**Background**

Gait clinics and home rehabilitation users want to record how a leg swings without a camera room. The set needs a sensing pod for the left lower leg: a small rigid unit, strapped on, that measures the movement of the shank and sends it to a computer. The wearer puts it on alone. We are a small maker of body-worn measuring instruments.

**Goals**

- Follow the shank without rocking or slipping, on legs of 300 to 400 mm girth at the calf and 290 to 370 mm a hand's width lower.
- Run for 8 hours on a charge, sending live over 5 GHz wireless LAN.
- Show four separate light signals on the outside.
- Let a technician replace the cell with hand tools.

**Constraints**

- Volume: 2,000 a year.
- Rigid body at most 260 × 75 × 30 mm. Whole unit at most 250 g.
- Each strap attachment takes a hand's pull of 100 N, outward or toward the leg. The body takes a press of 150 N on its top.
- Worn on bare skin, with sweat and splashes: IP54. No hard part may touch the skin, even with any padding squeezed to half.
- It charges from the set's magnetic lead: 5 V, a flat head of 31 × 11 mm, and five sprung pins at 2.5 mm pitch that stand 1 to 1.5 mm proud. Exposed contacts must be dead when the lead is off.
- Works cost at most €70, with tooling spread over 6,000 units.
- Any shaped tooling must be plain two-part tools without moving side pieces. Assembly is by hand at two benches.

The designer's answer:

## What the leg asks of the pod

The pod carries little load in use, but it must move as one with the shank. The harsh cases come from hands: 100 N on any strap attachment, outward or down toward the leg, and 150 N on the top. Sweat attacks from the leg side, which is also where the wearer cannot see.

## Two straps, anchored in the body

One 38 mm strap would hold the pod over 38 mm of its length and let the ends rock. Two straps with centres 82 mm apart on the straight side hold it over 120 mm. A long strap threaded behind the pod would be simpler, but the pod could slide along it, and webbing would lie between pad and skin. So four short tabs are anchored in the body. Two end in buckle sockets and two in wire rings, on which the long straps can lie askew to follow the tapering leg.

The long straps are elastic, so they follow the muscle. Each runs from its ring through a slider, round the buckle plug and back to the slider. Moving the slider from 36 to 152 mm from the ring moves the plug from 121 to 179 mm. Rings, sliders and side-release buckles are bought, since making our own would add tools for parts that are sold everywhere.

## Holding 100 N in a thin edge

Each tab loops round a stainless spring-steel bar, 2 mm thick and 44 mm long, whose ends sit 2.5 mm deep in seats of the base. With 50 N at each end, the bar bends to between 640 MPa (reactions at the seats' inner edges) and 720 MPa (at their middles), against about 1,400. Each seat sees 50 N / (2 × 2.5 mm) = 10 MPa, against about 120 MPa for glass-filled PBT. A moulded bar kept to 60 MPa would have to be about 4.4 mm thick, and would deepen every channel.

In a ring tab, the end that returns from the ring runs between the other two layers as far as the bar. Four rows of 13 needle passes share its 50 N, about 1 N each.

## Stacking the electronics

The anchors reach 12 mm in from each side. At the calf tabs that leaves 62.7 − 24 = 38.7 mm, which takes the 34 mm cell. Cell and main board side by side need 69 mm plus the anchors, 93 mm against the 75 allowed. End to end, the cell would move into the rounded lobe, where the antenna and three of the cover's screws need the room. So the main board, 70 × 35 mm, stands on four posts above the cell. A 1 mm foam cushion and 1.2 mm of air between them take tolerance and swelling.

The radio, sensor and lamps average about 0.13 A. A 1.2 Ah pouch gives 1.2 / 0.13 = 9.2 h, so one new cell is enough.

The flexible antenna lies on a shelf of the base, 15 mm from the skin, a quarter wave at 5 GHz, and 10 mm from the main board. The cover's silver paint must not conduct.

## Charging from the leg side

The upright rim is 7.9 mm high, less than the 8.2 mm connector, and a port there would need a side piece in the tool. On the leg side the opening lies in the tools' direction, and the pod cannot be charged while worn. The contacts lie 0.4 mm behind a raised ring on which the lead's head rests, so its pins are pressed in by 0.6 to 1.1 mm. A diode keeps the cell's voltage off the supply contact.

## Keeping sweat out

Closing the cover with a flat plate would put four 39 mm webbing slots through the sealed joint. Instead the base is a tray, and the tabs lie under hoods outside its sealed room. Its 1.3 mm tongue squeezes a 1.5 mm sponge cord to 1 mm in a groove of the cover. A moulded gasket would need another tool. Cord from the reel is cut to length and glued end to end.

Six O-rings seal the housing screws, the plate screws' holes are blind, and silicone beds the connector. A rubber membrane closes the hole to the works' reset switch.

## Moulded shells

Printed housings need no tools, but each cover would want sanding before paint. A mould of, say, €7,000 adds little over €1 a pod across 6,000, so the cover, inlay, window, base and back plate are moulded, all in two-part tools.

Base and back plate are glass-filled PBT, stiff and resistant to sweat. In aluminium they would weigh about three quarters more, use up the mass allowance and shade the antenna. The cover is PC-ABS with a 2 mm wall and 2° of draft. Its sprue sits under the orange ABS inlay, which hides the scar. The smoked polycarbonate window is glued from inside, over four lamps parted by a foam mask.

PBT and PC-ABS shrink differently over 233 mm. The base therefore has 0.55 mm of play at each tip, against 0.25 mm along the sides. Two screw holes at mid-length locate the cover, and the other four are slotted by 0.3 mm each way.

## What touches the skin

The 2 mm foam pad lies in a bed with a 0.6 mm lip. Squeezed to 1 mm, it still stands 0.4 mm proud of the body's hard edges. It is die-cut with adhesive backing.

## Building and opening it

The contact board, cell, antenna, main board and lamp board go into the base from above, with plugs that can be reached by hand. No lead runs to the cover, which closes with six screws from the leg side. The sewn straps take their bars and are laid into the base's underside. The back plate, with ten countersunk screws, locks them in, and the pad comes last.

To change the cell, the technician peels off the pad and undoes the six screws through wells in the plate, then unplugs, unscrews and lifts out the main board and peels the taped cell off the base. The straps stay on. A new pad is the price of each opening.

## Check against the brief

- **Size:** met, at about 233 × 68 × 26.5 mm against 260 × 75 × 30 mm.
- **Mass:** the plan is 180 g, and a piece-by-piece estimate gives about 205 g. Both are under 250 g; to be weighed.
- **Following the leg:** to be tested on legs, with wearers strapping it on alone.
- **Girth:** to be tested. I estimate closed lengths of 265 to 320 mm at the calf and 255 to 310 mm below, unstretched. The largest calf then asks 80 mm from about 179 mm of strap, nearly half its length again.
- **Running time:** 9.2 h worked, 8 h asked; to be tested with the real radio traffic. 8 h take 1.04 Ah, so a cell worn below 87% falls short; it needs a larger cell or a set time for changing it.
- **Wireless link and four signals:** both provided for. Range on the body is to be tested.
- **100 N outward:** to be tested, with the bought buckles and the sliders' grip. Bars hold, and seats in bearing, as worked above; the seats' 1.3 mm walls have yet to be worked out in bending. The weakest seam, a single row at each buckle socket, sees 50 N / 13 = 3.8 N a pass. I estimate 400 MPa in the rings, so their wire must be hard-drawn.
- **100 N toward the leg:** the webbing bears on the plate's edge. I estimate under 0.6 of the plate's strength; to be tested.
- **150 N press:** on one boss alone it gives 150 N / 11.6 mm² = 13 MPa in the boss, and 150 N / 8.5 mm² = 18 MPa where it stands on a slotted seat. The dome itself is to be tested.
- **IP54:** to be tested. The cord's glued joint and the hand-laid silicone are the weak spots.
- **Skin contact:** to be tested under the body: 0.4 mm is left against flat skin, but soft skin can bulge into the port's opening; if it touches, the pad must be thicker. Missed at the straps, where the hard buckles can lie on bare skin. Before release, buckles, rings and sliders must get a soft backing that keeps them off the skin even when squeezed to half, to be tested on legs. Its thickness has yet to be worked out, and so has its fixing: it must follow the slider over 116 mm, leave the elastic free to stretch, and reach under the closed plug without blocking its way in. The model still lacks this backing.
- **Charging lead:** met for head, 31 × 11 mm in an opening of 31.4 × 11.4 mm, and pins. Dead contacts are not shown: the diode guards only the supply. The circuit must cut off the serial pair too when the lead is off, to be tested on the built board.
- **Cell replacement:** met, at the cost of a pad.
- **Tooling and hand assembly:** met for tooling; no tool has side pieces. For 2,000 a year at two benches, the minutes per pod have yet to be worked out.
- **Cost:** not costed, so the €70 isn't shown; parts, labour and tooling must be priced before release. Reel cord, bought fittings and two-part moulds serve it.

One trade-off remains. The pad covers the reset hole, so a wearer restarts a hung pod by putting the charging lead on.

design.py (build123d, millimetres) builds the pieces and their assembly, and ends with product, the parts list, where each made piece names the folder of its shop programs. Its other words: bodies: what moves as one, the first standing still; joins: how the copies of a body hold; joints: a tree, each at 0 in the pose drawn; cables: drawn only; order: each copy with the way it comes from, and how far; show: about six seconds of the product at work; slings: cloth or cord fast to two bodies; yearly: how many are made in a year; spec: the ratings, loads, sizes and flows of such a product; drives: what moves each axis. Part 1 of 2:

FILE: design.py
"""Left shank pod of a gait-sensing set: a leaf-shaped housing on two buckled elastic straps.

It lies on its leg pad. y runs along the straight edge toward the ankle, x toward the buckle sockets.
"""
import functools
import math
from itertools import accumulate

from build123d import *


# ---- Skin of the cover
WALL = 2
DRAFT = 2
CORE_DRAFT = 1  # bosses, ribs and holes
EDGE_R = 0.8  # on the creases
RIM = [(30.5, 50), (30.4, 20), (30.3, -10), (30.1, -35), (28.7, -55), (24.6, -70), (16, -83), (3, -97.4),
       (-11, -110.8), (-21, -114.9), (-30, -111.8), (-35.8, -104), (-37.1, -94), (-33.5, -83.5), (-28.2, -72.5), (-26.7, -63),
       (-28.7, -50), (-32.2, -33), (-34.8, -13), (-33, 10), (-28.2, 36), (-22.5, 58), (-17.2, 77), (-12.8, 90),
       (-6.2, 100), (5, 108.6), (15, 115.5), (21.5, 117.7), (27.3, 114.6), (30.2, 107), (30.5, 95), (30.5, 75)]
LOBE_FROM, LOBE_TO = -60, -95  # between these y the rim begins to roll inward
LOBE_ROLL, LOBE_RISE = 8.5, 21.5  # by so much over such a height
# Crown: y, x of its left edge, height there, height of its ridge. Heights, here and in the chamfer, count from the top of the upright rim
CROWN = [(-122, -43, 0.4, 9.4), (-102, -38.5, -0.6, 11.4), (-84, -33.5, -1.1, 13.2), (-66, -28.5, -2.1, 14.8), (-46, -29.8, -2.6, 16), (-24, -34, -2.6, 16.6),
         (0, -34.4, -2.4, 16.7), (25, -31, -0.6, 16.2), (50, -25.5, 3.9, 15), (75, -19, 6.9, 13.1), (100, -14, 5.9, 10), (124, -11, 1.9, 5.8)]
CROWN_ROLL = [(-2, 0), (7, 0.98), (26, 1.17), (80, 0.87)]  # control points of its section: from the left edge, share of the rise
# Chamfer, from the left side round the ankle and down the right, where it twists into the lobe's facet: foot, crease
CHAMFER = [((-38, -30, 0), (-35, -30, 8.4)), ((-35.6, -10, 0), (-31.3, -10, 8.4)), ((-32.9, 12, 0), (-26.8, 11, 8.7)),
           ((-28.2, 36, 0), (-19.8, 34, 10.9)), ((-22.5, 58, 0), (-14, 56, 11.5)), ((-17.2, 77, 0), (-10.2, 75, 10.9)),
           ((-12.8, 90, 0), (-7, 86, 10.2)), ((-6.2, 100, 0), (-1.3, 93, 10)), ((5, 108.6, 0), (6.8, 97.8, 9.9)),
           ((15, 115.5, 0), (14, 101.4, 9.6)), ((21.5, 117.7, 0), (18.6, 102.6, 9.5)), ((27.3, 114.6, 0), (22.5, 100.8, 9.8)),
           ((30.2, 107, 0), (24, 96, 10.6)), ((30.5, 92, 0), (23.8, 85, 12.1)), ((30.5, 65, 0), (22.9, 63, 14.1)),
           ((30.4, 30, 0), (21.4, 30, 15.8)), ((30.3, -5, 0), (20.3, -5, 16.3)), ((30.1, -35, 0), (18.8, -28, 16.3)),
           ((28.7, -55, 0.2), (15, -44, 16.1)), ((24.6, -70, 0.6), (9, -54.5, 15.5)), ((16, -83, 0.9), (0, -63, 14.4)),
           ((3, -97.4, 1.2), (-12, -72.6, 12)), ((-8, -108, 1.6), (-23.6, -81.9, 8.8)), ((-18, -118, 2), (-32.5, -91.5, 6.2)),
           ((-29, -129, 2.4), (-43, -103, 3.9))]

# ---- Inlay and window
GLUE = 0.05  # bond line
FIT = 0.2  # a side, round inlay, window and connector
INLAY = [(0.1, 19.4), (12.5, 12.4), (17, 97.6), (3.7, 90.6)]  # corners
INLAY_R = (5, 2.5, 3, 5)
INLAY_T, INLAY_PROUD = 1, 0.3
WINDOW_AT, WINDOW_TURN = (8.8, 65.4), -3
WINDOW_L, WINDOW_W = 36, 3.6
FLANGE_W, FLANGE_T = 1.5, 1  # of the window
RECESS = INLAY_T - INLAY_PROUD + GLUE  # depth of the inlay's bed
GATE_AT, GATE_FIELD = (7, 23), 24  # the cover is gated under the inlay, whose bed has the full wall over this length
GATE_WELL_D, GATE_Z = 5.5, 24.9  # a flat well in the bed, down to which the sprue is cut back

# ---- Layers from the leg outward
PAD_T = 2  # squeezed to half, it still stands 0.4 proud of lip, port ring and key bar
LIP_W, LIP_H, LIP_R = 1.2, 0.6, 0.3  # the plate's lip round the pad
LIP_Z = PAD_T - LIP_H
RIM_Z = LIP_Z + 0.4  # lower edge of the cover
PLATE_T = 2.2  # glass-filled, like the base: 100 N on one tab bends it to under 0.6 of its strength
BASE_Z = PAD_T + PLATE_T
FLOOR_T = 1.5
FLOOR_Z = BASE_Z + FLOOR_T
PLAY = 0.25  # a side, round base, plate and pad
END_PLAY = 0.3  # and this much more at each tip, for the scatter and the unlike shrinkage of the long mouldings
RIM_W = 1.3  # the cover's rim, where it laps base and back plate
PLATE_IN = RIM_W + PLAY + 0.1  # the plate's edge, from the rim's outline
PLATE_BREAK = 0.5  # chamfer on that edge, over which the webbing bends

# ---- Seal against sweat: the base is a tray, whose tongue presses a closed-cell cord into a groove of the cover
TONGUE_W, TONGUE_H = 1.3, 4.5
TONGUE_Z = BASE_Z + TONGUE_H
CORD_D, CORD_FITTED = 1.5, 1  # the cover's bosses stop on the base at this thickness
CORD_IN = RIM_W + PLAY + TONGUE_W / 2  # the groove lies over the middle of the tongue all round, at the tips too
GROOVE_W, GROOVE_DEEP = 1.4, 0.9  # it grips the cord past its middle
LEDGE_Z = TONGUE_Z + CORD_FITTED  # floor of the groove; also the top of the upright rim
LEDGE_RISE = LEDGE_Z - RIM_Z
GROOVE_Z = LEDGE_Z - GROOVE_DEEP
LEDGE_IN = CORD_IN + 0.55  # the floor ends here, which keeps the section behind the painted skin under 1.5 walls
GRIPS, GRIP_L, GRIP_CLEAR = 100, 0.9, 2.6  # the groove's inner side is a close row of ribs, since a solid one would sink the skin; none stands by a stub
COVER_RIB = 0.55 * WALL
UNDER_ROOF, OVER_ROOF = LEDGE_Z + 5, LEDGE_Z + 19

# ---- Screws
WELLS = [(-25.6, -100.1), (14.8, -71.1), (8, 102.8), (-20.5, -65.9), (-26.3, 8.6), (22.6, 2.8)]
HOUSING_SCREW_D, HOUSING_SCREW_L = 2, 6  # one length, so that none can break through where the cover is low
COLLAR_D, COLLAR_T, HEAD_H = 5, 0.5, 1.6  # its washer head, which passes the well
HEAD_PLAY = 0.15  # a side, round head and shank
WELL_D, WELL_BREAK = 5.2, 0.5
SEAT_D, SEAT_Z = 8, BASE_Z + HEAD_H + 0.1  # each head lies wholly in a seat of the base
O_RING_D, O_RING_CORD = 2.5, 0.8  # under each head; it runs outside the shank's slot
GLAND_D, GLAND_Z = 4.2, SEAT_Z + 0.75 * O_RING_CORD  # the head stops on the seat round it, with the ring squeezed by a quarter
BOSS_Z = GLAND_Z + 1.1  # where the cover's bosses stand on the seats
COVER_BOSS_D, PIN_DRAFT = 2.1 * HOUSING_SCREW_D, 0.6
BOSS_FLOOR = 0.7 * WALL  # each boss is cored up to this, along the slope of the skin
TIED_WELLS = WELLS[2:5]  # these bosses stand so near the cover's wall that a rib joins them to it
ROUND_WELLS = 2  # the last, in the middle, locate the cover; the others are slotted along y
PLATE_SCREWS = [(-26.8, -106.9), (-21.9, -58.8), (20.9, -60.9), (-29.1, 0.2), (23.4, -4.3),
                (-25.3, 26.8), (23.7, 17.5), (-9.3, 85.4), (25.4, 80.6), (20.6, 111.7)]
SCREW_D, SCREW_L, PLATE_SCREW_L = 2, 5, 6  # board and plate screws
SINK_D, SUNK = 4, 0.2  # countersink, and the head's depth in it
SCREW_HOLE = 2.2
PILOT = 0.8  # share of a thread-forming screw's diameter
BLIND, BLIND_END = 4.5, 0.9  # depth of the base's pilot holes and the skin that closes them
STUB_D = 4.4  # on the base, for the plate screws' thread
ROOT_R = 0.5  # of posts and ribs
BOSS = 2.2  # a post's diameter, in screw diameters

# ---- Charging port: u across it, v along it
PORT_AT, PORT_TURN = (3.8, 52.8), -9
PORT_L, PORT_W = 28.5, 8.5  # takes a five-pin magnetic lead, 2.5 mm pitch
PORT_RING = 1.25
PORT_Z = LIP_Z + 0.4  # face of the contacts: a flat head rests on the ring, and its pins, 1 to 1.5 proud, are pressed in 0.6 to 1.1
CONTACTS, CONTACT_PITCH, CONTACT_D, TAIL_D = 5, 2.5, 1.5, 0.7
TAIL_HOLE = TAIL_D + 0.2
MAGNET_D, MAGNET_T, MAGNET_V = 5, 2, 9.8
KEY_U, KEY_L, KEY_W = 9.8, 12, 2
PINHOLE_V, PINHOLE_D = -29.6, 1.5  # for the works' test, with a blunt pin, before the pad goes on; the wearer restarts the pod by putting the lead on
MEMBRANE_D, MEMBRANE_T, MEMBRANE_FREE = 7, 0.5, 3.5  # the pin presses the reset switch through this rubber disc, on a collar of the base
TINY_HOLES, TINY_D = [(u * s, v) for u, v in ((6.1, -5), (6.1, 5), (8.1, 22.8)) for s in (-1, 1)], 1
DIE_WEB = 3  # the least slot or web of a steel-rule die

# ---- Cell and boards. All stand on the base, so that no lead runs to the cover
BOARD_T, BOARD_R = 1, 2
TIGHT = 0.04  # of plugs and magnets in their seats
CELL_X, CELL_Y = 0.5, -43.5  # middle of its far end
CELL_W, CELL_L, CELL_T, CELL_HEAD = 34, 52, 6, 4  # pouch 603450, with its protection board and thermistor
CUSHION_T = 1
SWELL = 1.2  # free over the cushion: tape, tolerance and a tenth of swelling take 0.95
RIB_T, RIB_H, CELL_ROOM = 1.2, 3, 0.6
MAIN_AT, MAIN_W, MAIN_L = (CELL_X, -16), 35, 70
MAIN_Z = FLOOR_Z + CELL_T + CUSHION_T + SWELL
MAIN_HOLES = [(u, v) for u in (-13.5, 13.5) for v in (-31.5, 31.5)]
RADIO_AT, RADIO_W, RADIO_L, RADIO_H = (0, -22), 16, 24, 3
COAX_AT = (4, -9)  # the aerial socket on the module
MAIN_SOCKETS = {"cell": (-9, 19, -90), "contact": (-5, 31.5, 180), "led": (5, 31.5, 180)}  # u, v, turn; mouths look along -y before the turn
CONTACT_BOARD_W, CONTACT_BOARD_V, CONTACT_Z = 18, (-33, 25), BASE_Z + BLIND + BLIND_END
CONTACT_HOLES = [(0, -20), (0, 21)]
CONTACT_SOCKET = (-3, -28, -90)
SWITCH_H = 1.6
MEMBRANE_Z = CONTACT_Z - SWITCH_H - 0.1 - MEMBRANE_T
LED_BOARD_W, LED_BOARD_V, LED_Z = 22, (-30.5, 22), LEDGE_Z + 5.4
LED_HOLES = [(-7.5, 18.5), (7, -25)]
LED_SOCKET = (-1.8, -26.5, 0)
LEDS, LED_PITCH = 4, 8.5
MASK_T, MASK_FITTED = 2, 1.5
MASK_L, MASK_W = 43, 10.5
ANTENNA_AT, ANTENNA_TURN, ANTENNA_L, ANTENNA_W, ANTENNA_T = (-5.5, -71.5), 28, 26, 10, 0.3
ANTENNA_Z = 15  # on a shelf under the roof: over a quarter wave from the skin, and 10 from the main board

# ---- Straps: s along the webbing, z up
WEB_W = 38
WEB_T = 1
LAYER = WEB_T + 0.04  # from one layer to the next
SLOT_W = WEB_W + 1
THREAD_D, THREAD_PROUD, STITCH, STITCHES = 0.5, 0.15, 3, 12
LOW = THREAD_PROUD + WEB_T / 2  # a layer that lies on its stitches
TAIL_Z = BASE_Z + LOW  # both ends of a tab are folded under it and sewn
TAB_Z = TAIL_Z + LAYER
OVER_Z = TAB_Z + LAYER  # a ring tab has a third layer: the ring's end runs back between the other two, as far as the bar
# Each tab's inner loop runs round a steel bar, whose ends bear in the base; 100 N bends it to 660 MPa, of 1400
BAR_IN, BAR_D, BAR_L, BAR_BREAK, BAR_PLAY = 8.4, 2, 44, 0.3, 0.1
BAR_LOOP = (BAR_D + BAR_PLAY + WEB_T) / 2
BAR_Z = TAIL_Z + BAR_LOOP
CHANNEL_Z = [z + LOW + 0.1 for z in (OVER_Z, OVER_Z, TAB_Z, TAB_Z)]  # roof of each tab's way out
HOOD_T, HOOD_RAMP = 1.3, 45  # the base's wall over loop and bar
KEEPER = 1.8  # lugs on the plate hold the bar's ends in their seats
RING_TABS = [(-32.5, -29.6, 185), (-22, 59.8, 165)]  # x, y on the rim, direction: calf, shin
SOCKET_TABS = [(30.2, -32, 0), (30.5, 50, 0)]
FOLD = 1.5 * WEB_T  # the least radius of its middle line
NOSE = 1.6  # radius of the loops round the ring
RING_S, RING_Z = 12.5, OVER_Z - NOSE  # the ring's near bar
RING_WIRE, RING_SPAN, RING_L, RING_R = 2, 9.2, 42.4, 3  # on the wire's centre line; 100 N of strap tension bends it to 400 MPa
SWING = (-4.2, 3.4)  # each ring lies askew in its tab by this angle, and each strap again on its ring
LOOP_PLAY = 1.15  # the sewn loops stand off the ring's bars for that
SLIDER_S = (128.5, 112)  # as set: calf, shin
THREADED = 206  # ring to plug and back to the slider, the same in both straps
SOCKET_S = 22.5
BAR_SEAM_S = (-3.5, -1)
THICK_SEAM_S = (*BAR_SEAM_S, 2)  # through a ring tab's three layers; with the outer row, four hold the ring's end, 3.5 to 13.5 from its cut edge
RING_SEAM_S, SOCKET_SEAM_S, STRAP_SEAM_S, SLIDER_SEAM_S = 6.5, 11, (11, 14), 18
RING_BEND_S, SOCKET_BEND_S, STRAP_BEND_S = 7.5, 12, (95, 88)  # where the webbing bends most on the leg
BEND_SKEW = ((-7.0, 0.4, -0.7), (6.5, -1.3, -3.6))  # and how far askew, on the tapering shank: ring tab, strap, socket tab
BEND_TWIST = (-0.4, -2.5)  # of the strap

# ---- Side-release buckle and slider for 38 mm webbing
BUCKLE_W, BUCKLE_H = 44, 7.8
WINDOW_Y = WEB_W + 0.6  # width of their slots
PRONG_L, PRONG_H, GUIDE_W = 21, 4.4, 4
LATCH_PLAY, PINCH = 0.5, 8  # a prong that is pinched by this angle clears its post by 0.4
PLUG_FACE, PLUG_BACK, PLUG_BAR = 5.2, -11, 4  # from its strap bar
PLUG_DIP = 18
PLUG_Z = (PLUG_FACE + PRONG_L) * math.sin(math.radians(PLUG_DIP)) + PRONG_H / 2 * math.cos(math.radians(PLUG_DIP))
ARM_IN, ARM_OUT, BARB_X, BARB_Y = 11, 13.2, 15.7, 15.2
BLEND, SOFT = 0.8, 0.4  # of inside corners, and of edges
DIMPLE_D, DIMPLE_DEEP = 1.2, 0.2  # left by the ejector pins
SOCKET_MOUTH, SOCKET_BODY, SOCKET_BAR = 31.3, 4.8, 3.4  # from its strap bar
SLIDER_L, SLIDER_WINDOW, SLIDER_H = 29.6, 19.4, 3.6
SLIDER_BAR_L, SLIDER_BAR_H = 12, 3.4  # it kinks the webbing through 250 degrees, which holds four times the pull
SLIDER_Z = THREAD_PROUD + 3 * LAYER  # its end bars ride on three layers
SLIDER_BAR_Z = SLIDER_Z + SLIDER_H / 2

BOTTOM = (Align.CENTER, Align.CENTER, Align.MIN)
TOP = (Align.CENTER, Align.CENTER, Align.MAX)


def slope(degrees):
    return math.tan(math.radians(degrees))


def ease(share):
    share = min(max(share, 0), 1)
    return share ** 2 * (3 - 2 * share)


def spot(x, y, turn=0, z=0):
    return Location((x, y, z), (0, 0, turn))


def points(place, spots):
    """Plan positions in the pod of spots that are given in a turned frame."""
    return [tuple((place * Pos(u, v)).position)[:2] for u, v in spots]


PORT = spot(*PORT_AT, PORT_TURN)
WINDOW = spot(*WINDOW_AT, WINDOW_TURN)
MAIN = spot(*MAIN_AT)
TABS = [spot(*tab) for tab in RING_TABS + SOCKET_TABS]
ANTENNA = spot(*ANTENNA_AT, ANTENNA_TURN)
PINHOLE, = points(PORT, [(0, PINHOLE_V)])
CONTACT_SPOTS = [(0, (k - (CONTACTS - 1) / 2) * CONTACT_PITCH) for k in range(CONTACTS)]
LED_SPOTS = [(0, (k - (LEDS - 1) / 2) * LED_PITCH) for k in range(LEDS)]
PLUG_S = [(THREADED + s) / 2 for s in SLIDER_S]


# ---------------------------------------------------------------- shapes that several pieces share

def outline(inset, z, rise=0.0, short=0.0):
    """The rim's outline at height z, moved in by inset and by short more at each tip; at the lobe it rolls in further, for that rise above the rim."""
    line, count, spots = Edge.make_spline(RIM, periodic=True), 104, []
    tip = max(y for _, y in RIM)
    for k in range(count):
        p = line.position_at(k / count)
        roll = LOBE_ROLL * ease((p.Y - LOBE_FROM) / (LOBE_TO - LOBE_FROM)) * ease(rise / LOBE_RISE) ** 2
        inward = line.tangent_at(k / count).cross(Vector(0, 0, 1))
        spots.append(Vector(p.X, p.Y * (1 - short / tip), z) + inward * (inset + slope(DRAFT) * rise + roll))
    return Wire([Edge.make_spline(spots, periodic=True, parameters=list(range(count + 1)))])


def slab(inset, z0, z1, short=0.0):
    """A layer of the outline at the ledge, inset at z0 and drafted toward z1; its side is in eight lengths."""
    rounds = [outline(inset + abs(z - z0) * slope(DRAFT), z, LEDGE_RISE, short).edge() for z in (z0, z1)]
    return Solid.make_loft([Wire([edge.trim(k / 8, (k + 1) / 8) for k in range(8)]) for edge in rounds], ruled=True)


def facing_rim(x, y):
    """A place whose x points to the nearest part of the rim."""
    near, _ = Edge.make_spline(RIM, periodic=True).closest_points((x, y, 0))
    return spot(x, y, math.degrees(math.atan2(near.Y - y, near.X - x)))


@functools.cache
def crown(depth=0.0):
    """The top surface, or one that lies depth under it."""
    if not depth:
        sections = [Edge.make_bezier(*[(x + a, y, LEDGE_Z + low + (high - low) * share) for a, share in CROWN_ROLL]) for y, x, low, high in CROWN]
        return Shell.make_loft([Wire([section]) for section in sections]).face()
    top = crown()
    down = math.copysign(1, top.normal_at(0.5, 0.5).Z) * depth
    rows = [[top.position_at(i / 10, j / 24) - top.normal_at(i / 10, j / 24) * down for i in range(11)] for j in range(25)]
    return Face.make_surface_from_array_of_points(rows, tol=0.01)


@functools.cache
def under_crown(depth=0.0):
    return Solid.extrude(crown(depth), (0, 0, -40))


def over_chamfer(depth=0.0):
    """All that lies above the chamfer and the facet, or above a surface depth under them."""
    pairs = [[Vector(x, y, LEDGE_Z + z) for x, y, z in pair] for pair in CHAMFER]
    steps = [0, *accumulate((a + b - c - d).length / 2 for (a, b), (c, d) in zip(pairs, pairs[1:]))]
    rails = []
    for side, past in ((0, -0.4), (1, 0.1)):
        rail, spots = Edge.make_spline([pair[side] for pair in pairs], parameters=steps), []
        for pair in pairs:
            across = pair[1] - pair[0]
            normal = across.cross(rail.tangent_at(pair[side])).normalized()
            spots.append(pair[side] + across * past - normal * math.copysign(depth, normal.Z))
        rails.append(Edge.make_spline(spots, parameters=steps))
    return Solid.extrude(Face.make_surface_from_curves(*rails), (0, 0, 40))


@functools.cache
def hull(depth=0.0):
    """The cover's outer body, or the room that a wall of that depth leaves in it."""
    with BuildPart() as body:
        loft([Face(outline(depth, RIM_Z + rise, rise)) for rise in (0, 4, 8, 14, 26)])
        add(under_crown(depth), mode=Mode.INTERSECT)
        add(over_chamfer(depth), mode=Mode.SUBTRACT)
    return body.part


def creases(part):
    """The edges of a part that are the skin's creases."""
    middles = [edge @ 0.5 for edge in hull().edges() if min((edge @ 0).Z, (edge @ 1).Z) > BASE_Z]
    return [edge for edge in part.edges() if edge.geom_type == GeomType.BSPLINE and any((edge @ 0.5 - middle).length < 0.01 for middle in middles)]


def post(x, y, z0, z1, d, draft=CORE_DRAFT):
    """A round boss or core pin, d across at z0 and drafted toward z1; a negative draft widens it."""
    way = Plane((x, y, z0), z_dir=(0, 0, math.copysign(1, z1 - z0)))
    return Solid.make_cone(d / 2, d / 2 - abs(z1 - z0) * slope(draft), abs(z1 - z0), way)


def oval(place, length, width, z0, z1, draft=CORE_DRAFT):
    """A round-ended prism along the place's y, drafted from z0 toward z1."""
    with BuildPart() as prism:
        with BuildSketch(Plane.XY.offset(z0)):
            SlotOverall(length, width, rotation=90)
        extrude(amount=z1 - z0, taper=draft)
    return prism.part.moved(place)


def block(place, length, width, z0, z1, draft=CORE_DRAFT):
    """A square prism, length along the place's x, drafted from z0 up to z1."""
    with BuildPart() as prism:
        with BuildSketch(Plane.XY.offset(z0)):
            Rectangle(length, width)
        extrude(amount=z1 - z0, taper=draft)
    return prism.part.moved(place)


def vault(radius, width, roof=None):
    """A drafted arch over a strap bar, in its tab's frame; with a roof, it ramps down to that and runs out through the rim."""
    lean, out = 3, 3
    on = lambda degrees: Vector(-BAR_IN, BAR_Z) + Vector(radius, 0).rotate(Axis.Z, degrees)
    down = lambda start, z, degrees: Vector(start.X + (start.Y - z) * slope(degrees), z)
    back, front = on(180 - lean), on(90 - HOOD_RAMP if roof else lean)
    ahead = [down(front, roof, 90 - HOOD_RAMP), (out, roof), (out + 0.2, BASE_Z)] if roof else [down(front, BASE_Z, lean)]
    with BuildPart() as arch:
        with BuildSketch(Plane.XZ):
            with BuildLine():
                ThreePointArc(back, on(90), front)
                Polyline(front, *ahead, down(back, BASE_Z, -lean), back)
            make_face()
        extrude(amount=width, both=True)
        add(block(Location(), 4 * BAR_IN, width, BASE_Z, UNDER_ROOF), mode=Mode.INTERSECT)
    return arch.part


def tunnel(wall, top):
    """The channel for a tab's loop and the ends of its bar, or the hood that stands by a wall round them."""
    with BuildPart() as both:
        add(vault(BAR_LOOP + WEB_T / 2 + PLAY + wall, SLOT_W + 2 * wall, top))
        add(vault(BAR_D / 2 + BAR_PLAY + wall, BAR_L + 2 * (PLAY + wall)))
    return both.part


def shelf(wall):
    """The antenna's shelf, or the hollow that a wall leaves under it."""
    with BuildPart() as stand:
        with BuildSketch(Plane.XY.offset(ANTENNA_Z - wall)):
            RectangleRounded(ANTENNA_L + 0.6 - 2 * wall, ANTENNA_W + 0.6 - 2 * wall, 2 - wall)
        extrude(amount=BASE_Z + wall - ANTENNA_Z, taper=-DRAFT)
    return stand.part.moved(ANTENNA)


def inlay_prism(grow):
    """The inlay's outline as a prism through the crown, wider toward the top."""
    with BuildPart() as prism:
        with BuildSketch(Plane.XY.offset(UNDER_ROOF)) as plan:
            Polygon(*INLAY, align=None)
            for corner, radius in zip(INLAY, INLAY_R):
                fillet(plan.vertices().sort_by_distance((*corner, 0))[0], radius)
            offset(amount=grow - 7 * slope(DRAFT))
        extrude(amount=OVER_ROOF - UNDER_ROOF, taper=-DRAFT)
    return prism.part


def window_prism(grow):
    """The window's outline as a prism through the crown, narrower toward the top."""
    more = 2 * (grow + 7 * slope(CORE_DRAFT))
    return oval(WINDOW, WINDOW_L + more, WINDOW_W + more, UNDER_ROOF, OVER_ROOF)


# ---------------------------------------------------------------- housing

def cover_outside():
    """The skin, with the inlay's recess and the gate's well."""
    with BuildPart() as recess:
        add(inlay_prism(FIT))
        add(under_crown(RECESS), mode=Mode.SUBTRACT)
    with BuildPart() as outside:
        add(hull())
        add(recess.part, mode=Mode.SUBTRACT)
        add(post(*GATE_AT, GATE_Z, OVER_ROOF, GATE_WELL_D, -DRAFT), mode=Mode.SUBTRACT)
    return outside.part


def cover_openings():
    """Four notches in the rim, where the tabs leave, and the window's slot."""
    notches = [block(tab, 16, SLOT_W + 0.6, RIM_Z - 1, z, 3) for tab, z in zip(TABS, CHANNEL_Z)]
    return [*notches, window_prism(FIT)]


def grip(length):
    """A rib that hangs from the roof beside the cord; the cord's middle is x = 0, and the rim lies toward +x"""
    side, lean = -GROOVE_W / 2, slope(DRAFT)
    with BuildPart() as rib:
        with BuildSketch(Plane.XZ):
            Polygon((0, OVER_ROOF), (side - length - (OVER_ROOF - GROOVE_Z) * lean, OVER_ROOF), (side - length, GROOVE_Z),
                    (side - GROOVE_DEEP * lean, GROOVE_Z), (side, LEDGE_Z), (0, LEDGE_Z), align=None)
        extrude(amount=WALL, both=True)
        add(block(Location(), 20, COVER_RIB, GROOVE_Z, OVER_ROOF, -PIN_DRAFT), mode=Mode.INTERSECT)
    return rib.part


def grips():
    """Those ribs all round the groove, but for where a stub or the calf tab's hood comes near; three longer ones tie bosses to the wall."""
    line = outline(CORD_IN, 0, LEDGE_RISE, END_PLAY).edge()
    across = lambda p: spot(p.X, p.Y, math.degrees(math.atan2((line % p).X, -(line % p).Y)))
    nearest = lambda spots: [line.closest_points((*at, 0))[0] for at in spots]
    stubs = [at for at in PLATE_SCREWS if line.distance_to((*at, 0)) < STUB_D - GRIP_L]
    hood = points(TABS[0], [(0, SLOT_W / 2)])
    taken = nearest(stubs + hood + TIED_WELLS)
    spaced = [line @ (k / GRIPS) for k in range(GRIPS)]
    free = [p for p in spaced if min((p - other).length for other in taken) > GRIP_CLEAR]
    short, tie = grip(GRIP_L), grip(COVER_BOSS_D / 2)
    return [short.moved(across(p)) for p in free] + [tie.moved(across(p)) for p in nearest(TIED_WELLS)]


def cover_room():
    """The hollow of the cover: the rim's rebate, the cord's groove and the room, less the bosses, the light frame and the gate's field that stand in it"""
    frame_z = LED_Z + BOARD_T + MASK_FITTED
    with BuildPart() as frame:
        add(oval(WINDOW, MASK_L, MASK_W, frame_z, OVER_ROOF, -CORE_DRAFT))
        add(oval(WINDOW, MASK_L - 2 * RIB_T, MASK_W - 2 * RIB_T, frame_z, OVER_ROOF), mode=Mode.SUBTRACT)
    with BuildPart() as field:
        add(inlay_prism(RECESS))
        add(block(spot(*GATE_AT), GATE_FIELD, GATE_FIELD, LEDGE_Z, OVER_ROOF, -DRAFT), mode=Mode.INTERSECT)
        add(under_crown(WALL + RECESS), mode=Mode.SUBTRACT)
    with BuildPart() as pins:
        add([post(x, y, BOSS_Z, OVER_ROOF, PILOT * HOUSING_SCREW_D + 0.1, PIN_DRAFT) for x, y in WELLS])
        add(hull(BOSS_FLOOR), mode=Mode.INTERSECT)
    with BuildPart() as room:
        add(hull(WALL))
        add([frame.part, field.part], mode=Mode.SUBTRACT)
        add(slab(LEDGE_IN, TONGUE_Z, OVER_ROOF, END_PLAY), mode=Mode.INTERSECT)
        loft([Face(outline(RIM_W, z, z - RIM_Z)) for z in (RIM_Z - 1, BASE_Z, GROOVE_Z)], ruled=True)
        add(slab(CORD_IN - GROOVE_W / 2, TONGUE_Z, LEDGE_Z, END_PLAY))
        add(grips(), mode=Mode.SUBTRACT)
        add([post(x, y, BOSS_Z, OVER_ROOF, COVER_BOSS_D, -PIN_DRAFT) for x, y in WELLS], mode=Mode.SUBTRACT)
        add(pins.part)
    return room.part


def make_cover():
    with BuildPart() as cover:
        add(cover_outside())
        add(cover_room(), mode=Mode.SUBTRACT)
        add(cover_openings(), mode=Mode.SUBTRACT)
        fillet(creases(cover.part), EDGE_R)
    return cover.part


def make_inlay():
    with BuildPart() as inlay:
        add(inlay_prism(0))
        add(under_crown(-INLAY_PROUD), mode=Mode.INTERSECT)
        add(under_crown(INLAY_T - INLAY_PROUD), mode=Mode.SUBTRACT)
        add(window_prism(FIT), mode=Mode.SUBTRACT)
    return inlay.part


def window_blank():
    """Lens and flange, before their inner face is cut."""
    with BuildPart() as lens:
        add(window_prism(0))
        add(under_crown(), mode=Mode.INTERSECT)
    with BuildPart() as blank:
        add(oval(WINDOW, WINDOW_L + 2 * FLANGE_W, WINDOW_W + 2 * FLANGE_W, UNDER_ROOF, OVER_ROOF))  # flange
        add(under_crown(WALL + GLUE), mode=Mode.INTERSECT)
        add(lens.part)
    return blank.part


def make_window():
    with BuildPart() as window:
        add(window_blank())
        add(under_crown(WALL + GLUE + FLANGE_T), mode=Mode.SUBTRACT)
    return window.part


def make_gasket():
    """Sponge cord at its free diameter: pressed into the groove, cut to length there and glued end to end"""
    path = outline(CORD_IN, 0, LEDGE_RISE, END_PLAY)
    with BuildPart() as gasket:
        with BuildSketch(Plane(path @ 0, z_dir=path % 0)):
            Circle(CORD_D / 2)
        sweep(path=path)
    return gasket.part


def make_o_ring():
    with BuildPart() as ring:
        Torus((O_RING_D + O_RING_CORD) / 2, O_RING_CORD / 2)
    return ring.part


def make_reset_membrane():
    with BuildPart() as membrane:
        extrude(membrane_plan(), MEMBRANE_T)
    return membrane.part


def membrane_plan():
    with BuildSketch() as plan:
        Circle(MEMBRANE_D / 2)
    return plan.sketch


def base_rim_parts():
    """What stands against the base's tongue: the hoods over the tabs' loops, and the screws' seats and stubs with their webs"""
    stub_z = BASE_Z + BLIND - 1
    with BuildPart() as parts:
        add([tunnel(HOOD_T, min(z + HOOD_T, TONGUE_Z)).moved(tab) for tab, z in zip(TABS, CHANNEL_Z)])
        add([post(x, y, BOSS_Z, BASE_Z, SEAT_D, -DRAFT) for x, y in WELLS])
        add([post(x, y, BASE_Z, stub_z, STUB_D, DRAFT) + post(x, y, stub_z, BASE_Z + BLIND + BLIND_END, STUB_D - 0.4, 18) for x, y in PLATE_SCREWS])
        add([block(facing_rim(x, y) * Pos(7, 0), 12, 2, BASE_Z, BOSS_Z - 0.3) for x, y in WELLS + PLATE_SCREWS])
        add(slab(RIM_W + PLAY + TONGUE_W / 2, FLOOR_Z - 0.5, UNDER_ROOF, END_PLAY), mode=Mode.INTERSECT)
    return parts.part


def base_top():
    """The base before its underside is cored: a tray with posts, shelf and the ribs of the cell's pocket, whose right side is a hood"""
    edge, rib_z = RIM_W + PLAY, FLOOR_Z + RIB_H
    posts = [(p, top) for place, holes, top in ((MAIN, MAIN_HOLES, MAIN_Z), (PORT, CONTACT_HOLES, CONTACT_Z), (WINDOW, LED_HOLES, LED_Z)) for p in points(place, holes)]
    with BuildPart() as base:
        loft([Face(outline(edge, z, rise, END_PLAY)) for z, rise in ((BASE_Z, BASE_Z - RIM_Z), (TONGUE_Z, LEDGE_RISE))], ruled=True)
        add(slab(edge + TONGUE_W, TONGUE_Z, FLOOR_Z, END_PLAY), mode=Mode.SUBTRACT)
        add([post(x, y, top, FLOOR_Z, BOSS * SCREW_D, -CORE_DRAFT) for (x, y), top in posts])
        add(post(*PINHOLE, MEMBRANE_Z, FLOOR_Z, MEMBRANE_D + FIT, -DRAFT))
        add(shelf(0))
        add(block(spot(CELL_X - CELL_W / 2 - CELL_ROOM - RIB_T / 2, CELL_Y + CELL_L - 22), RIB_T, 34, FLOOR_Z, rib_z))
        add(block(spot(CELL_X, CELL_Y - CELL_ROOM - RIB_T / 2), 16, RIB_T, FLOOR_Z, rib_z))
        add(block(spot(CELL_X + 4, CELL_Y + CELL_L + CELL_ROOM + RIB_T / 2), 10, RIB_T, FLOOR_Z, rib_z))
        floor = base.faces().filter_by(Plane.XY).filter_by_position(Axis.Z, FLOOR_Z - GLUE, FLOOR_Z + GLUE)[0]
        fillet([edge for root in floor.inner_wires() for edge in root.edges()], ROOT_R)
        add(base_rim_parts())
        add([post(x, y, top, FLOOR_Z + 0.5 if top > CONTACT_Z else top - BLIND, PILOT * SCREW_D + 0.05, 0.6) for (x, y), top in posts], mode=Mode.SUBTRACT)
    return base.part


def well_core(x, y, slotted):
    """The recess for a housing screw's head, the round gland for its O-ring, and the hole for its shank."""
    steps = [(COLLAR_D + 2 * HEAD_PLAY + 0.1, BASE_Z, SEAT_Z), (HOUSING_SCREW_D + 2 * HEAD_PLAY, GLAND_Z, BOSS_Z)]
    recess, hole = [oval(spot(x, y), d + 2 * END_PLAY, d, z0, z1) if slotted else post(x, y, z0, z1, d) for d, z0, z1 in steps]
    return recess + post(x, y, SEAT_Z, GLAND_Z, GLAND_D) + hole


def base_cores():
    """What is taken from the base's underside: the tabs' channels with the seats for their bars, wells, blind pilots, pinhole and port"""
    return [*[tunnel(0, z).moved(tab) for tab, z in zip(TABS, CHANNEL_Z)], shelf(HOOD_T),
            *[well_core(x, y, k < len(WELLS) - ROUND_WELLS) for k, (x, y) in enumerate(WELLS)],
            *[post(x, y, BASE_Z, BASE_Z + BLIND, PILOT * SCREW_D + 0.1, 0.6) for x, y in PLATE_SCREWS],
            post(*PINHOLE, BASE_Z, MEMBRANE_Z, MEMBRANE_FREE),
            oval(PORT, PORT_L + FIT, PORT_W + FIT, BASE_Z, FLOOR_Z)]


def make_base():
    with BuildPart() as base:
        add(base_top())
        add(base_cores(), mode=Mode.SUBTRACT)
    return base.part


def plate_blank():
    """The back plate before its holes: lip, port ring and key bar on the leg side, all with broken edges, and the bars' keepers on the other."""
    edge_z, soft_z = BASE_Z - PLATE_BREAK, LIP_Z + LIP_R
    lip = PLATE_IN + (edge_z - soft_z) * slope(DRAFT)
    edge = [(lip + LIP_R, LIP_Z), (lip, soft_z), (PLATE_IN, edge_z), (PLATE_IN + PLATE_BREAK, BASE_Z)]
    bed = [(PLATE_IN + LIP_W - LIP_R, LIP_Z), (PLATE_IN + LIP_W - 0.05, soft_z), (PLATE_IN + LIP_W, PAD_T)]
    with BuildPart() as ridges:
        add(oval(PORT, PORT_L + 2 * PORT_RING, PORT_W + 2 * PORT_RING, PAD_T, LIP_Z, DRAFT))
        add(oval(PORT * Pos(KEY_U, 0), KEY_L, KEY_W, PAD_T, LIP_Z, DRAFT))
        fillet(ridges.edges().group_by(Axis.Z)[0], LIP_R)
    with BuildPart() as plate:
        loft([Face(outline(inset, z, short=END_PLAY)) for inset, z in edge], ruled=True)
        loft([Face(outline(inset, z, short=END_PLAY)) for inset, z in bed], ruled=True, mode=Mode.SUBTRACT)
        add(ridges.part)
        add([block(tab * Pos(-BAR_IN, way * (SLOT_W + BAR_L + 2 * PLAY) / 4), KEEPER, KEEPER, BASE_Z, BAR_Z - BAR_D / 2 - BAR_PLAY, 10)
             for tab in TABS for way in (-1, 1)])
    return plate.part


def plate_cores():
    """The port's opening and the wells, with their lead-ins, the small holes and the countersinks."""
    holes = [(p, TINY_D) for p in points(PORT, TINY_HOLES)] + [(PINHOLE, PINHOLE_D)]
    lead_in = PORT_L + FIT + 2 * LIP_R, PORT_W + FIT + 2 * LIP_R
    return [oval(PORT, PORT_L + FIT, PORT_W + FIT, LIP_Z, BASE_Z) + oval(PORT, *lead_in, LIP_Z, LIP_Z + 2 * LIP_R, 45),
            *[post(x, y, BASE_Z, PAD_T, WELL_D, -CORE_DRAFT) + post(x, y, PAD_T, PAD_T + 1, WELL_D + 2 * WELL_BREAK, 45) for x, y in WELLS],
            *[post(x, y, BASE_Z, PAD_T, d, -CORE_DRAFT) for (x, y), d in holes],
            *[post(x, y, BASE_Z, PAD_T, SCREW_HOLE, -CORE_DRAFT) + post(x, y, PAD_T, PAD_T + 1, SINK_D, 45) for x, y in PLATE_SCREWS]]


def make_back_plate():
    with BuildPart() as plate:
        add(plate_blank())
        add(plate_cores(), mode=Mode.SUBTRACT)
    return plate.part


def pad_plan():
    with BuildSketch() as plan:
        add(Face(outline(PLATE_IN + LIP_W + PLAY, 0, short=END_PLAY)))
        with Locations(PORT):
            SlotOverall(PORT_L + 2 * (PORT_RING + FIT), PORT_W + 2 * (PORT_RING + FIT), rotation=90, mode=Mode.SUBTRACT)
            with Locations((KEY_U + 0.45, 0)):
                SlotOverall(KEY_L + 0.8, DIE_WEB + 0.05, rotation=90, mode=Mode.SUBTRACT)
    return plan.sketch


def make_pad():
    with BuildPart() as pad:
        extrude(pad_plan(), PAD_T, dir=(0, 0, 1))
    return pad.part


# ---------------------------------------------------------------- boards and what lies round them

def board(width, ends, holes, more=()):
    """A bare board along y, with its screw holes and further (spot, diameter) holes."""
    with BuildPart() as bare:
        with BuildSketch():
            with Locations((0, sum(ends) / 2)):
                RectangleRounded(width, ends[1] - ends[0], BOARD_R)
            for at, d in [*[(hole, SCREW_HOLE) for hole in holes], *more]:
                with Locations(at):
                    Circle(d / 2, mode=Mode.SUBTRACT)
        extrude(amount=BOARD_T)
    return bare.part


def make_main_board():
    return board(MAIN_W, (-MAIN_L / 2, MAIN_L / 2), MAIN_HOLES)


def make_contact_board():
    return board(CONTACT_BOARD_W, CONTACT_BOARD_V, CONTACT_HOLES, [(at, TAIL_HOLE) for at in CONTACT_SPOTS])


def make_led_board():
    return board(LED_BOARD_W, LED_BOARD_V, LED_HOLES)


def mask_plan():
    with BuildSketch() as plan:
        SlotOverall(MASK_L, MASK_W, rotation=90)
        with Locations(*LED_SPOTS):
            SlotOverall(LED_PITCH - DIE_WEB - 0.1, WINDOW_W, rotation=90, mode=Mode.SUBTRACT)
    return plan.sketch


def make_light_mask():
    with BuildPart() as mask:
        extrude(mask_plan(), MASK_T)
    return mask.part


def cushion_plan():
    with BuildSketch() as plan:
        RectangleRounded(CELL_W - 8, CELL_L - 14, 2)
    return plan.sketch


def make_cell_cushion():
    with BuildPart() as cushion:
        extrude(cushion_plan(), CUSHION_T)
    return cushion.part


def make_cell():
    with BuildPart() as cell:
        with Locations((0, (CELL_L - CELL_HEAD) / 2)):
            Box(CELL_W, CELL_L - CELL_HEAD, CELL_T, align=BOTTOM)
        fillet(cell.edges().filter_by(Axis.Y), 0.3 * CELL_T)
        chamfer(cell.faces().sort_by(Axis.Y)[0].edges(), 0.4)
    return cell.part


def make_cell_protection():
    with BuildPart() as head:
        with Locations((0, CELL_L - CELL_HEAD / 2, CELL_T / 2)):
            Box(CELL_W - 1.5, CELL_HEAD, 0.8 * CELL_T)
        fillet(head.edges().filter_by(Axis.X), 0.7)
    return head.part


def make_antenna():
    with BuildPart() as antenna:
        with BuildSketch():
            RectangleRounded(ANTENNA_L, ANTENNA_W, 1.5)
        extrude(amount=ANTENNA_T)
        with Locations((ANTENNA_L / 2 - 3, 0, ANTENNA_T)):  # the feed, where the coaxial lead is soldered
            Box(3, 2.4, 1.4, align=BOTTOM)
    return antenna.part


def make_radio_module():
    with BuildPart() as module:
        Box(RADIO_W, RADIO_L, 0.8, align=BOTTOM)
        with Locations((0, 3)):  # shield can
            Box(RADIO_W - 3, RADIO_L - 8, RADIO_H, align=BOTTOM)
        with Locations(COAX_AT):  # U.FL socket
            Cylinder(1, 2, align=BOTTOM)
    return module.part


def make_coax_plug():
    with BuildPart() as plug:
        Cylinder(1.5, 1.6, align=BOTTOM)
        with Locations((0, -2.2, 0.2)):
            Box(1.8, 3, 1.4, align=BOTTOM)
        Cylinder(1 - TIGHT / 2, 1, align=BOTTOM, mode=Mode.SUBTRACT)
    return plug.part


def make_connector_body():
    """Flat half of a five-pin magnetic connector; its face is z = 0."""
    with BuildPart() as body:
        with BuildSketch():
            SlotOverall(PORT_L - 1.5 * FIT, PORT_W - 1.5 * FIT, rotation=90)
        extrude(amount=CONTACT_Z - PORT_Z)
        with BuildSketch(Plane.XY.offset(FLOOR_Z + GLUE - PORT_Z)):  # flange, bedded in sealant
            SlotOverall(PORT_L + 2.5, PORT_W + 2.5, rotation=90)
        extrude(amount=1)
        with Locations(*CONTACT_SPOTS):
            Cylinder(CONTACT_D / 2, CONTACT_Z - PORT_Z, align=BOTTOM, mode=Mode.SUBTRACT)
        with Locations(*[(0, way * MAGNET_V, 0.5) for way in (-1, 1)]):
            Cylinder((MAGNET_D - TIGHT) / 2, CONTACT_Z, align=BOTTOM, mode=Mode.SUBTRACT)
    return body.part


def make_connector_contact():
    with BuildPart() as contact:
        Cylinder(CONTACT_D / 2, CONTACT_Z - PORT_Z, align=BOTTOM)
        Cylinder(TAIL_D / 2, CONTACT_Z - PORT_Z + 2, align=BOTTOM)
    return contact.part


def make_connector_magnet():
    with BuildPart() as magnet:
        Cylinder(MAGNET_D / 2, MAGNET_T, align=BOTTOM)
    return magnet.part


def header(width, back, front, height):
    """A side-entry socket for crimped leads, with its mouth toward -y and a key slot in its roof."""
    with BuildPart() as socket:
        with Locations((0, (back - front) / 2)):
            Box(width, back + front, height, align=BOTTOM)
        with Locations((0, -front, height / 2)):
            Box(width - 1.6, 6, height - 1, mode=Mode.SUBTRACT)
        with Locations((0, -front, height)):
            Box(1, 4, 1.2, mode=Mode.SUBTRACT)
    return socket.part


def housing(width, front, height):
    """The keyed plug of that socket, as it sits in it."""
    with BuildPart() as plug:
        with Locations((0, -front + 1.5, height / 2)):
            Box(width - 1.6 + TIGHT, 3, height - 1)
        with Locations((0, -front - 1, height / 2)):
            Box(width - 0.4, 2, height - 0.4)
        with Locations((0, -front + 0.9, height - 0.4)):
            Box(0.8, 1.8, 0.4)
    return plug.part


def make_five_way_socket():
    return header(7, 1.7, 2.6, 2.9)  # JST SH, 1 mm pitch


def make_five_way_plug():
    return housing(7, 2.6, 2.9)


def make_six_way_socket():
    return header(8, 1.7, 2.6, 2.9)  # JST SH, 1 mm pitch


def make_six_way_plug():
    return housing(8, 2.6, 2.9)


def make_cell_socket():
    return header(5.5, 1.6, 2.6, 3.4)  # Molex PicoBlade, 1.25 mm pitch


def make_cell_plug():
    return housing(5.5, 2.6, 3.4)


def make_reset_switch():
    with BuildPart() as switch:
        Box(3, 2.5, 1.2, align=BOTTOM)
        Cylinder(0.75, SWITCH_H, align=BOTTOM)
    return switch.part


# ---------------------------------------------------------------- screws

def cross_recess(z, across):
    with BuildPart() as recess:
        with Locations((0, 0, z)):
            Box(across, 0.2 * across, across)
            Box(0.2 * across, across, across)
            Cone(0.1 * across, 0.55 * across, 0.5 * across, align=TOP, mode=Mode.INTERSECT)
    return recess.part


def pan_screw(d, length):
    """Thread-forming pan head screw; the head bears on z = 0."""
    with BuildPart() as screw:
        Cylinder(0.95 * d, 0.8 * d, align=BOTTOM)
        fillet(screw.edges().sort_by(Axis.Z)[-1], 0.35 * d)
        Cylinder(d / 2, length, align=TOP)
        chamfer(screw.edges().sort_by(Axis.Z)[0], 0.2 * d)
        add(cross_recess(0.8 * d, d), mode=Mode.SUBTRACT)
    return screw.part


def make_housing_screw():
    """Thread-forming screw with a washer head, whose flat underside presses the O-ring."""
    with BuildPart() as screw:
        add(pan_screw(HOUSING_SCREW_D, HOUSING_SCREW_L))
        Cylinder(COLLAR_D / 2, COLLAR_T, align=BOTTOM)
    return screw.part


def make_board_screw():
    return pan_screw(SCREW_D, SCREW_L)

def make_plate_screw():
    """Thread-forming countersunk screw; the head's face is z = 0."""
    with BuildPart() as screw:
        Cone(SCREW_D / 2, SINK_D / 2 - SUNK, (SINK_D - SCREW_D) / 2 - SUNK, align=TOP)
        Cylinder(SCREW_D / 2, PLATE_SCREW_L, align=TOP)
        chamfer(screw.edges().sort_by(Axis.Z)[0], 0.2 * SCREW_D)
        add(cross_recess(0, 1.1 * SCREW_D), mode=Mode.SUBTRACT)
    return screw.part


# ---------------------------------------------------------------- straps
# A course is the webbing's middle line as a row of turns (s, z, r): it wraps each circle, to the left if r is positive.

def runs(course):
    """The straight runs between the turns: start, end and heading in radians."""
    found = []
    for (s0, z0, r0), (s1, z1, r1) in zip(course, course[1:]):
        heading = math.atan2(z1 - z0, s1 - s0) - math.asin((r1 - r0) / math.hypot(s1 - s0, z1 - z0))
        right = Vector(math.sin(heading), -math.cos(heading))
        found.append((Vector(s0, z0) + right * r0, Vector(s1, z1) + right * r1, heading))
    return found


def turns(course):
    """The angle of each turn in radians, with its sign."""
    straight = runs(course)
    return [math.copysign((b[2] - a[2]) * math.copysign(1, r) % math.tau, r) for a, b, (_, _, r) in zip(straight, straight[1:], course[1:])]


def webbing(course):
    """A strip of webbing laid along its course."""
    straight, sides = runs(course), []
    left = lambda heading: Vector(-math.sin(heading), math.cos(heading))
    with BuildPart() as strip:
        with BuildSketch(Plane.XZ):
            with BuildLine():
                for half in (-WEB_T / 2, WEB_T / 2):
                    lines = [Line(a + left(heading) * half, b + left(heading) * half) for a, b, heading in straight]
                    for line, following, (s, z, r), angle, run in zip(lines, lines[1:], course[1:], turns(course), straight):
                        ThreePointArc(line @ 1, Vector(s, z) + left(run[2] + angle / 2) * (half - r), following @ 0)
                    sides.append((lines[0] @ 0, lines[-1] @ 1))
                for a, b in zip(*sides):
                    Line(a, b)
            make_face()
        extrude(amount=WEB_W / 2, both=True)
    return strip.part


LOOP_Z = RING_Z - NOSE  # the lower layer at the ring
ROUND_BAR = (-BAR_IN, BAR_Z, -BAR_LOOP)
RING_TAB = [(4.5, TAIL_Z, 0), ROUND_BAR, (2.5 - BAR_IN, OVER_Z + FOLD, FOLD), (RING_S + LOOP_PLAY, RING_Z, -NOSE),
            (10.8, LOOP_Z + FOLD, -FOLD), (7.2, TAB_Z - FOLD, FOLD), (1.4 - BAR_IN, TAB_Z, 0)]
SOCKET_TAB = [(2, TAIL_Z, 0), ROUND_BAR, (3.4 - BAR_IN, TAB_Z + FOLD, FOLD), (14, TAB_Z + 12, 12), (SOCKET_S, BUCKLE_H / 2, -(SOCKET_BAR / 2 + 0.6)), (13, TAIL_Z - 8, 8), (3.5, TAIL_Z, 0)]


def strap_course(slider, plug):
    """From the tail sewn at the ring, through the slider, round the plug's bar and back to a sewn loop on the slider's bar."""
    bar_r, bar_s, end_s = SLIDER_BAR_H / 2 + 0.6, (SLIDER_BAR_L - SLIDER_BAR_H) / 2, SLIDER_WINDOW / 2 + 0.4
    second, third, kink = LOW + LAYER, LOW + 2 * LAYER, 1.5 * LAYER
    return [(21, LOOP_Z, 0), (-LOOP_PLAY, RING_Z, -NOSE), (3, RING_Z + NOSE - 4, -4), (9.5, LOOP_Z + LAYER + 4, 4),
            (22, LOOP_Z + LAYER - 20, -20), (42, LOW + 20, 20), (slider - 30, LOW + 20, 20),
            (slider - end_s, third + kink, kink), (slider - bar_s, SLIDER_BAR_Z, -bar_r - LAYER),
            (slider + bar_s, SLIDER_BAR_Z, -bar_r - LAYER), (slider + end_s, third + kink, kink),
            (slider + 17, third + 4, 4), (plug, PLUG_Z, -(PLUG_BAR / 2 + 0.6)), (slider + 22, LOW + 6, -6), (slider + 7, LOW + 6, -6),
            (slider - bar_s, SLIDER_BAR_Z, -bar_r), (slider + bar_s, SLIDER_BAR_Z, -bar_r),
            (slider + end_s, third + kink, kink + LAYER), (slider + SLIDER_SEAM_S + 3.5, second, 0)]


CALF_STRAP, SHIN_STRAP = [strap_course(slider, plug) for slider, plug in zip(SLIDER_S, PLUG_S)]


def make_ring_tab():
    return webbing(RING_TAB)


def make_socket_tab():
    return webbing(SOCKET_TAB)


def make_strap_bar():
    with BuildPart() as bar:
        Cylinder(BAR_D / 2, BAR_L, rotation=(90, 0, 0))
        chamfer(bar.edges().filter_by(GeomType.CIRCLE), BAR_BREAK)
    return bar.part


def make_calf_strap():
    return webbing(CALF_STRAP)


def make_shin_strap():
    return webbing(SHIN_STRAP)


def stitches(layers):
    """A row of lock stitches through so many layers, whose middle is z = 0."""
    face = ((layers - 1) * LAYER + WEB_T) / 2
    with BuildPart() as seam:
        with BuildSketch(Plane.XY.offset(face), Plane.XY.offset(-face)):
            with GridLocations(0, STITCH, 1, STITCHES):
                SlotOverall(STITCH - THREAD_D / 2, THREAD_D, rotation=90)
        extrude(amount=THREAD_PROUD, both=True)
        with GridLocations(0, STITCH, 1, STITCHES + 1):  # the needle's passes
            Box(THREAD_D / 2, 1.5 * THREAD_D, 2 * face)
    return seam.part


def make_seam():
    return stitches(2)


def make_thick_seam():
    return stitches(3)


def make_ring():
    """Welded wire loop for 38 mm webbing; its near bar is the y axis."""
    with BuildPart() as ring:
        with BuildSketch(mode=Mode.PRIVATE) as plan:
            with Locations((RING_SPAN / 2, 0)):
                RectangleRounded(RING_SPAN, RING_L, RING_R)
        with BuildSketch(Plane.XZ):
            Circle(RING_WIRE / 2)
        sweep(path=plan.sketch.wire())
    return ring.part


def make_slider():
    """Three-bar slider; z = 0 is the underside of the webbing."""
    half, corner = SLIDER_L / 2, SLIDER_L / 2 - 1.3
    with BuildPart() as slider:
        with BuildSketch(Plane.XY.offset(SLIDER_Z)) as plan:
            with BuildLine():
                for way in (-1, 1):
                    ThreePointArc((way * corner, -BUCKLE_W / 2), (way * half, 0), (way * corner, BUCKLE_W / 2))
                    Line((-corner, way * BUCKLE_W / 2), (corner, way * BUCKLE_W / 2))
            make_face()
            fillet(plan.vertices(), 3.5)
            RectangleRounded(SLIDER_WINDOW, WINDOW_Y, 0.3, mode=Mode.SUBTRACT)
        extrude(amount=SLIDER_H)
        fillet(slider.faces().sort_by(Axis.Z)[-1].outer_wire().edges(), 1.4)
        fillet(slider.faces().sort_by(Axis.Z)[0].outer_wire().edges(), 0.6)
        with BuildSketch(Plane.XZ):
            with Locations((0, SLIDER_BAR_Z)):
                SlotOverall(SLIDER_BAR_L, SLIDER_BAR_H)
        extrude(amount=BUCKLE_W / 2 - 1, both=True)
    return slider.part


def blend(plan, corners):
    """Rounds the corners of a sketch, which are listed by radius."""
    for radius, spots in corners.items():
        fillet([plan.vertices().sort_by_distance((*at, 0))[0] for at in spots], radius)


def dimples(z, *spots):
    return [Pos(x, y, z) * Cylinder(DIMPLE_D / 2, 2 * DIMPLE_DEEP, mode=Mode.PRIVATE) for x, y in spots]


def make_buckle_plug():
    """Its strap bar is the y axis, and the prongs point along x."""
    half, bar, tip, flute_at = BUCKLE_W / 2, 1.6, PLUG_FACE + PRONG_L, (PLUG_BACK + 1.9, 0)
    with BuildPart() as plug:
        with BuildSketch(Plane.XY.offset(-BUCKLE_H / 2)) as frame:
            Polygon((PLUG_BACK, 1 - half), (PLUG_FACE, -half), (PLUG_FACE, half), (PLUG_BACK, half - 1), align=None)
            fillet(frame.vertices().group_by(Axis.X)[0], 2.5)
            with Locations(((PLUG_BACK + 3.5 + PLUG_FACE - bar) / 2, 0)):
                RectangleRounded(PLUG_FACE - bar - PLUG_BACK - 3.5, WINDOW_Y, SOFT, mode=Mode.SUBTRACT)
        extrude(amount=BUCKLE_H)
        fillet(plug.faces().sort_by(Axis.Z)[-1].outer_wire().edges(), SOFT)
        with BuildSketch(Plane.XZ):  # the frame thins toward the back, where the strap passes under it
            Polygon((PLUG_BACK, -BUCKLE_H / 2), (0, -BUCKLE_H / 2), (PLUG_BACK + 3.5, 0.5), (PLUG_BACK, 1.5), align=None)
        extrude(amount=half, both=True, mode=Mode.SUBTRACT)
        Cylinder(PLUG_BAR / 2, WINDOW_Y + 1, rotation=(90, 0, 0))
        with BuildSketch(Plane.XY.offset(-PRONG_H / 2)) as guide:
            with Locations((PLUG_FACE, 0)):
                Rectangle(PRONG_L, GUIDE_W, align=(Align.MIN, Align.CENTER))
                Rectangle(1, 3 * GUIDE_W, align=(Align.MAX, Align.CENTER))
            blend(guide, {1.5: [(x, way * GUIDE_W / 2) for x in (PLUG_FACE, tip) for way in (-1, 1)]})
        extrude(amount=PRONG_H)
        with BuildSketch(Plane.XY.offset(PRONG_H / 2), Plane.XY.offset(-PRONG_H / 2)):  # flutes in the guide
            with Locations((tip - PRONG_L / 2 - 0.5, 0)):
                SlotOverall(PRONG_L - 4, 2)
        extrude(amount=0.8, both=True, mode=Mode.SUBTRACT)
        with BuildSketch(Plane.XY.offset(BUCKLE_H / 2)):  # and in the back bar
            with Locations(flute_at):
                SlotOverall(WINDOW_Y - 1, 1.6, rotation=90)
        extrude(amount=-0.5, mode=Mode.SUBTRACT)
        add(dimples(BUCKLE_H / 2 - 0.5, *[(flute_at[0], y) for y in (-17.5, 0, 17.5)]), mode=Mode.SUBTRACT)
        add(dimples(PRONG_H / 2 - 0.8, (PLUG_FACE + 3, 0), (tip - 4, 0)), mode=Mode.SUBTRACT)
    return plug.part


def make_buckle_prong():
    """Sprung arm with its barb, web and finger paddle, from the plug's face."""
    side, nose = BUCKLE_W / 2 - 0.4, (PRONG_L, 10.5)
    head = [(PRONG_L, 8), (13, 8), (10, ARM_IN)]
    root = [(0, ARM_IN), (0, ARM_OUT)]
    behind_web, before_web = [(7, ARM_OUT), (7, 16.8)], [(9.4, 19), (9.4, ARM_OUT)]
    heel, *paddle = (0.6, 16.8), (0.6, side), (17, side), (17, 19.4)
    with BuildPart() as prong:
        with BuildSketch(Plane.XY.offset(-PRONG_H / 2)) as plan:
            with BuildLine():
                Polyline(nose, *head, *root, *behind_web, heel, *paddle, *before_web, (BARB_X, ARM_OUT), (BARB_X, BARB_Y), (BARB_X + 1, BARB_Y))
                RadiusArc((BARB_X + 1, BARB_Y), nose, 6)
            make_face()
            Rectangle(1, BUCKLE_W, align=(Align.MAX, Align.MIN))  # the plug's face, into which the root is blended
            blend(plan, {2: [*head, heel], BLEND: [*root, *behind_web, *before_web, *paddle]})
            split(bisect_by=Plane.YZ)
        extrude(amount=PRONG_H)
        add([dimple for way in (-1, 1) for dimple in dimples(way * PRONG_H / 2, (17.5, 11))], mode=Mode.SUBTRACT)
    return prong.part


def make_buckle_socket():
    """Its strap bar is the y axis, and the mouth looks along x."""
    half, back, room = BUCKLE_W / 2, -SOCKET_BAR / 2 - 0.3, PRONG_H + 2 * PLAY
    catch, guide = BARB_X - LATCH_PLAY, GUIDE_W / 2 + PLAY
    heel, shoulder, lip = (back, half - 1.4), [(SOCKET_BODY + 2, half), (10.5, half), (12.5, half - 1.1)], (SOCKET_MOUTH, half - 0.2)
    with BuildPart() as socket:
        with BuildSketch(Plane.XY.offset(-BUCKLE_H / 2)) as plan:
            with BuildLine():
                Polyline((back, 0), heel, *shoulder)
                ThreePointArc(shoulder[-1], (20, half - 1.7), lip)  # waist for the fingers
                Polyline(lip, (SOCKET_MOUTH, 0), (back, 0))
            make_face()
            blend(plan, {1.2: [heel], 3: shoulder, BLEND: [lip]})
            mirror(about=Plane.XZ)
        extrude(amount=BUCKLE_H)
        fillet(socket.edges().filter_by(Plane.XY), SOFT)
        with BuildSketch(Plane.XZ):  # the rails thin toward the bar
            Polygon((back, SOCKET_BAR / 2 + 0.3), (SOCKET_BODY, BUCKLE_H / 2), (back, BUCKLE_H / 2), align=None)
            mirror(about=Plane.XZ)
        extrude(amount=half, both=True, mode=Mode.SUBTRACT)
        with Locations(((back + SOCKET_BODY) / 2, 0)):
            Box(SOCKET_BODY - back, WINDOW_Y, BUCKLE_H, mode=Mode.SUBTRACT)
        Cylinder(SOCKET_BAR / 2, WINDOW_Y + 1, rotation=(90, 0, 0))
        with BuildSketch(Plane((SOCKET_MOUTH, 0, -room / 2), x_dir=(-1, 0, 0), z_dir=(0, 0, 1))):  # from the mouth inward
            Polygon((0, 0), (PRONG_L + 2, 0), (PRONG_L + 2, half - 3), (19, half - 3), (19, half), (0, half), align=None)
            Polygon((10.6, 16.4), (10.6, 15.5), (13.5, ARM_OUT + 0.2), (catch, ARM_OUT + 0.2), (catch, 16.4), align=None, mode=Mode.SUBTRACT)  # catch post
            Polygon((2, 3.6), (4, guide), (PRONG_L + 2, guide), (PRONG_L + 2, 3.6), align=None, mode=Mode.SUBTRACT)  # guide wall
            mirror(about=Plane.XZ)
        extrude(amount=room, mode=Mode.SUBTRACT)
        add(dimples(-BUCKLE_H / 2, *[(SOCKET_BODY + 1.8, way * 18.5) for way in (-1, 1)]), mode=Mode.SUBTRACT)
    return socket.part


# ---------------------------------------------------------------- places

UNDER = Rot(180, 0, 0)  # a screw that is driven from the leg side
RINGS = [spot(*at) * spot(RING_S, 0, swing, RING_Z) for at, swing in zip(RING_TABS, SWING)]
STRAPS = [ring * spot(RING_SPAN, 0, swing, -RING_Z) for ring, swing in zip(RINGS, SWING)]
SLIDERS = [strap * Pos(s, 0) for strap, s in zip(STRAPS, SLIDER_S)]
PLUGS = [strap * Pos(s, 0, PLUG_Z) * Rot(0, PLUG_DIP, 0) for strap, s in zip(STRAPS, PLUG_S)]
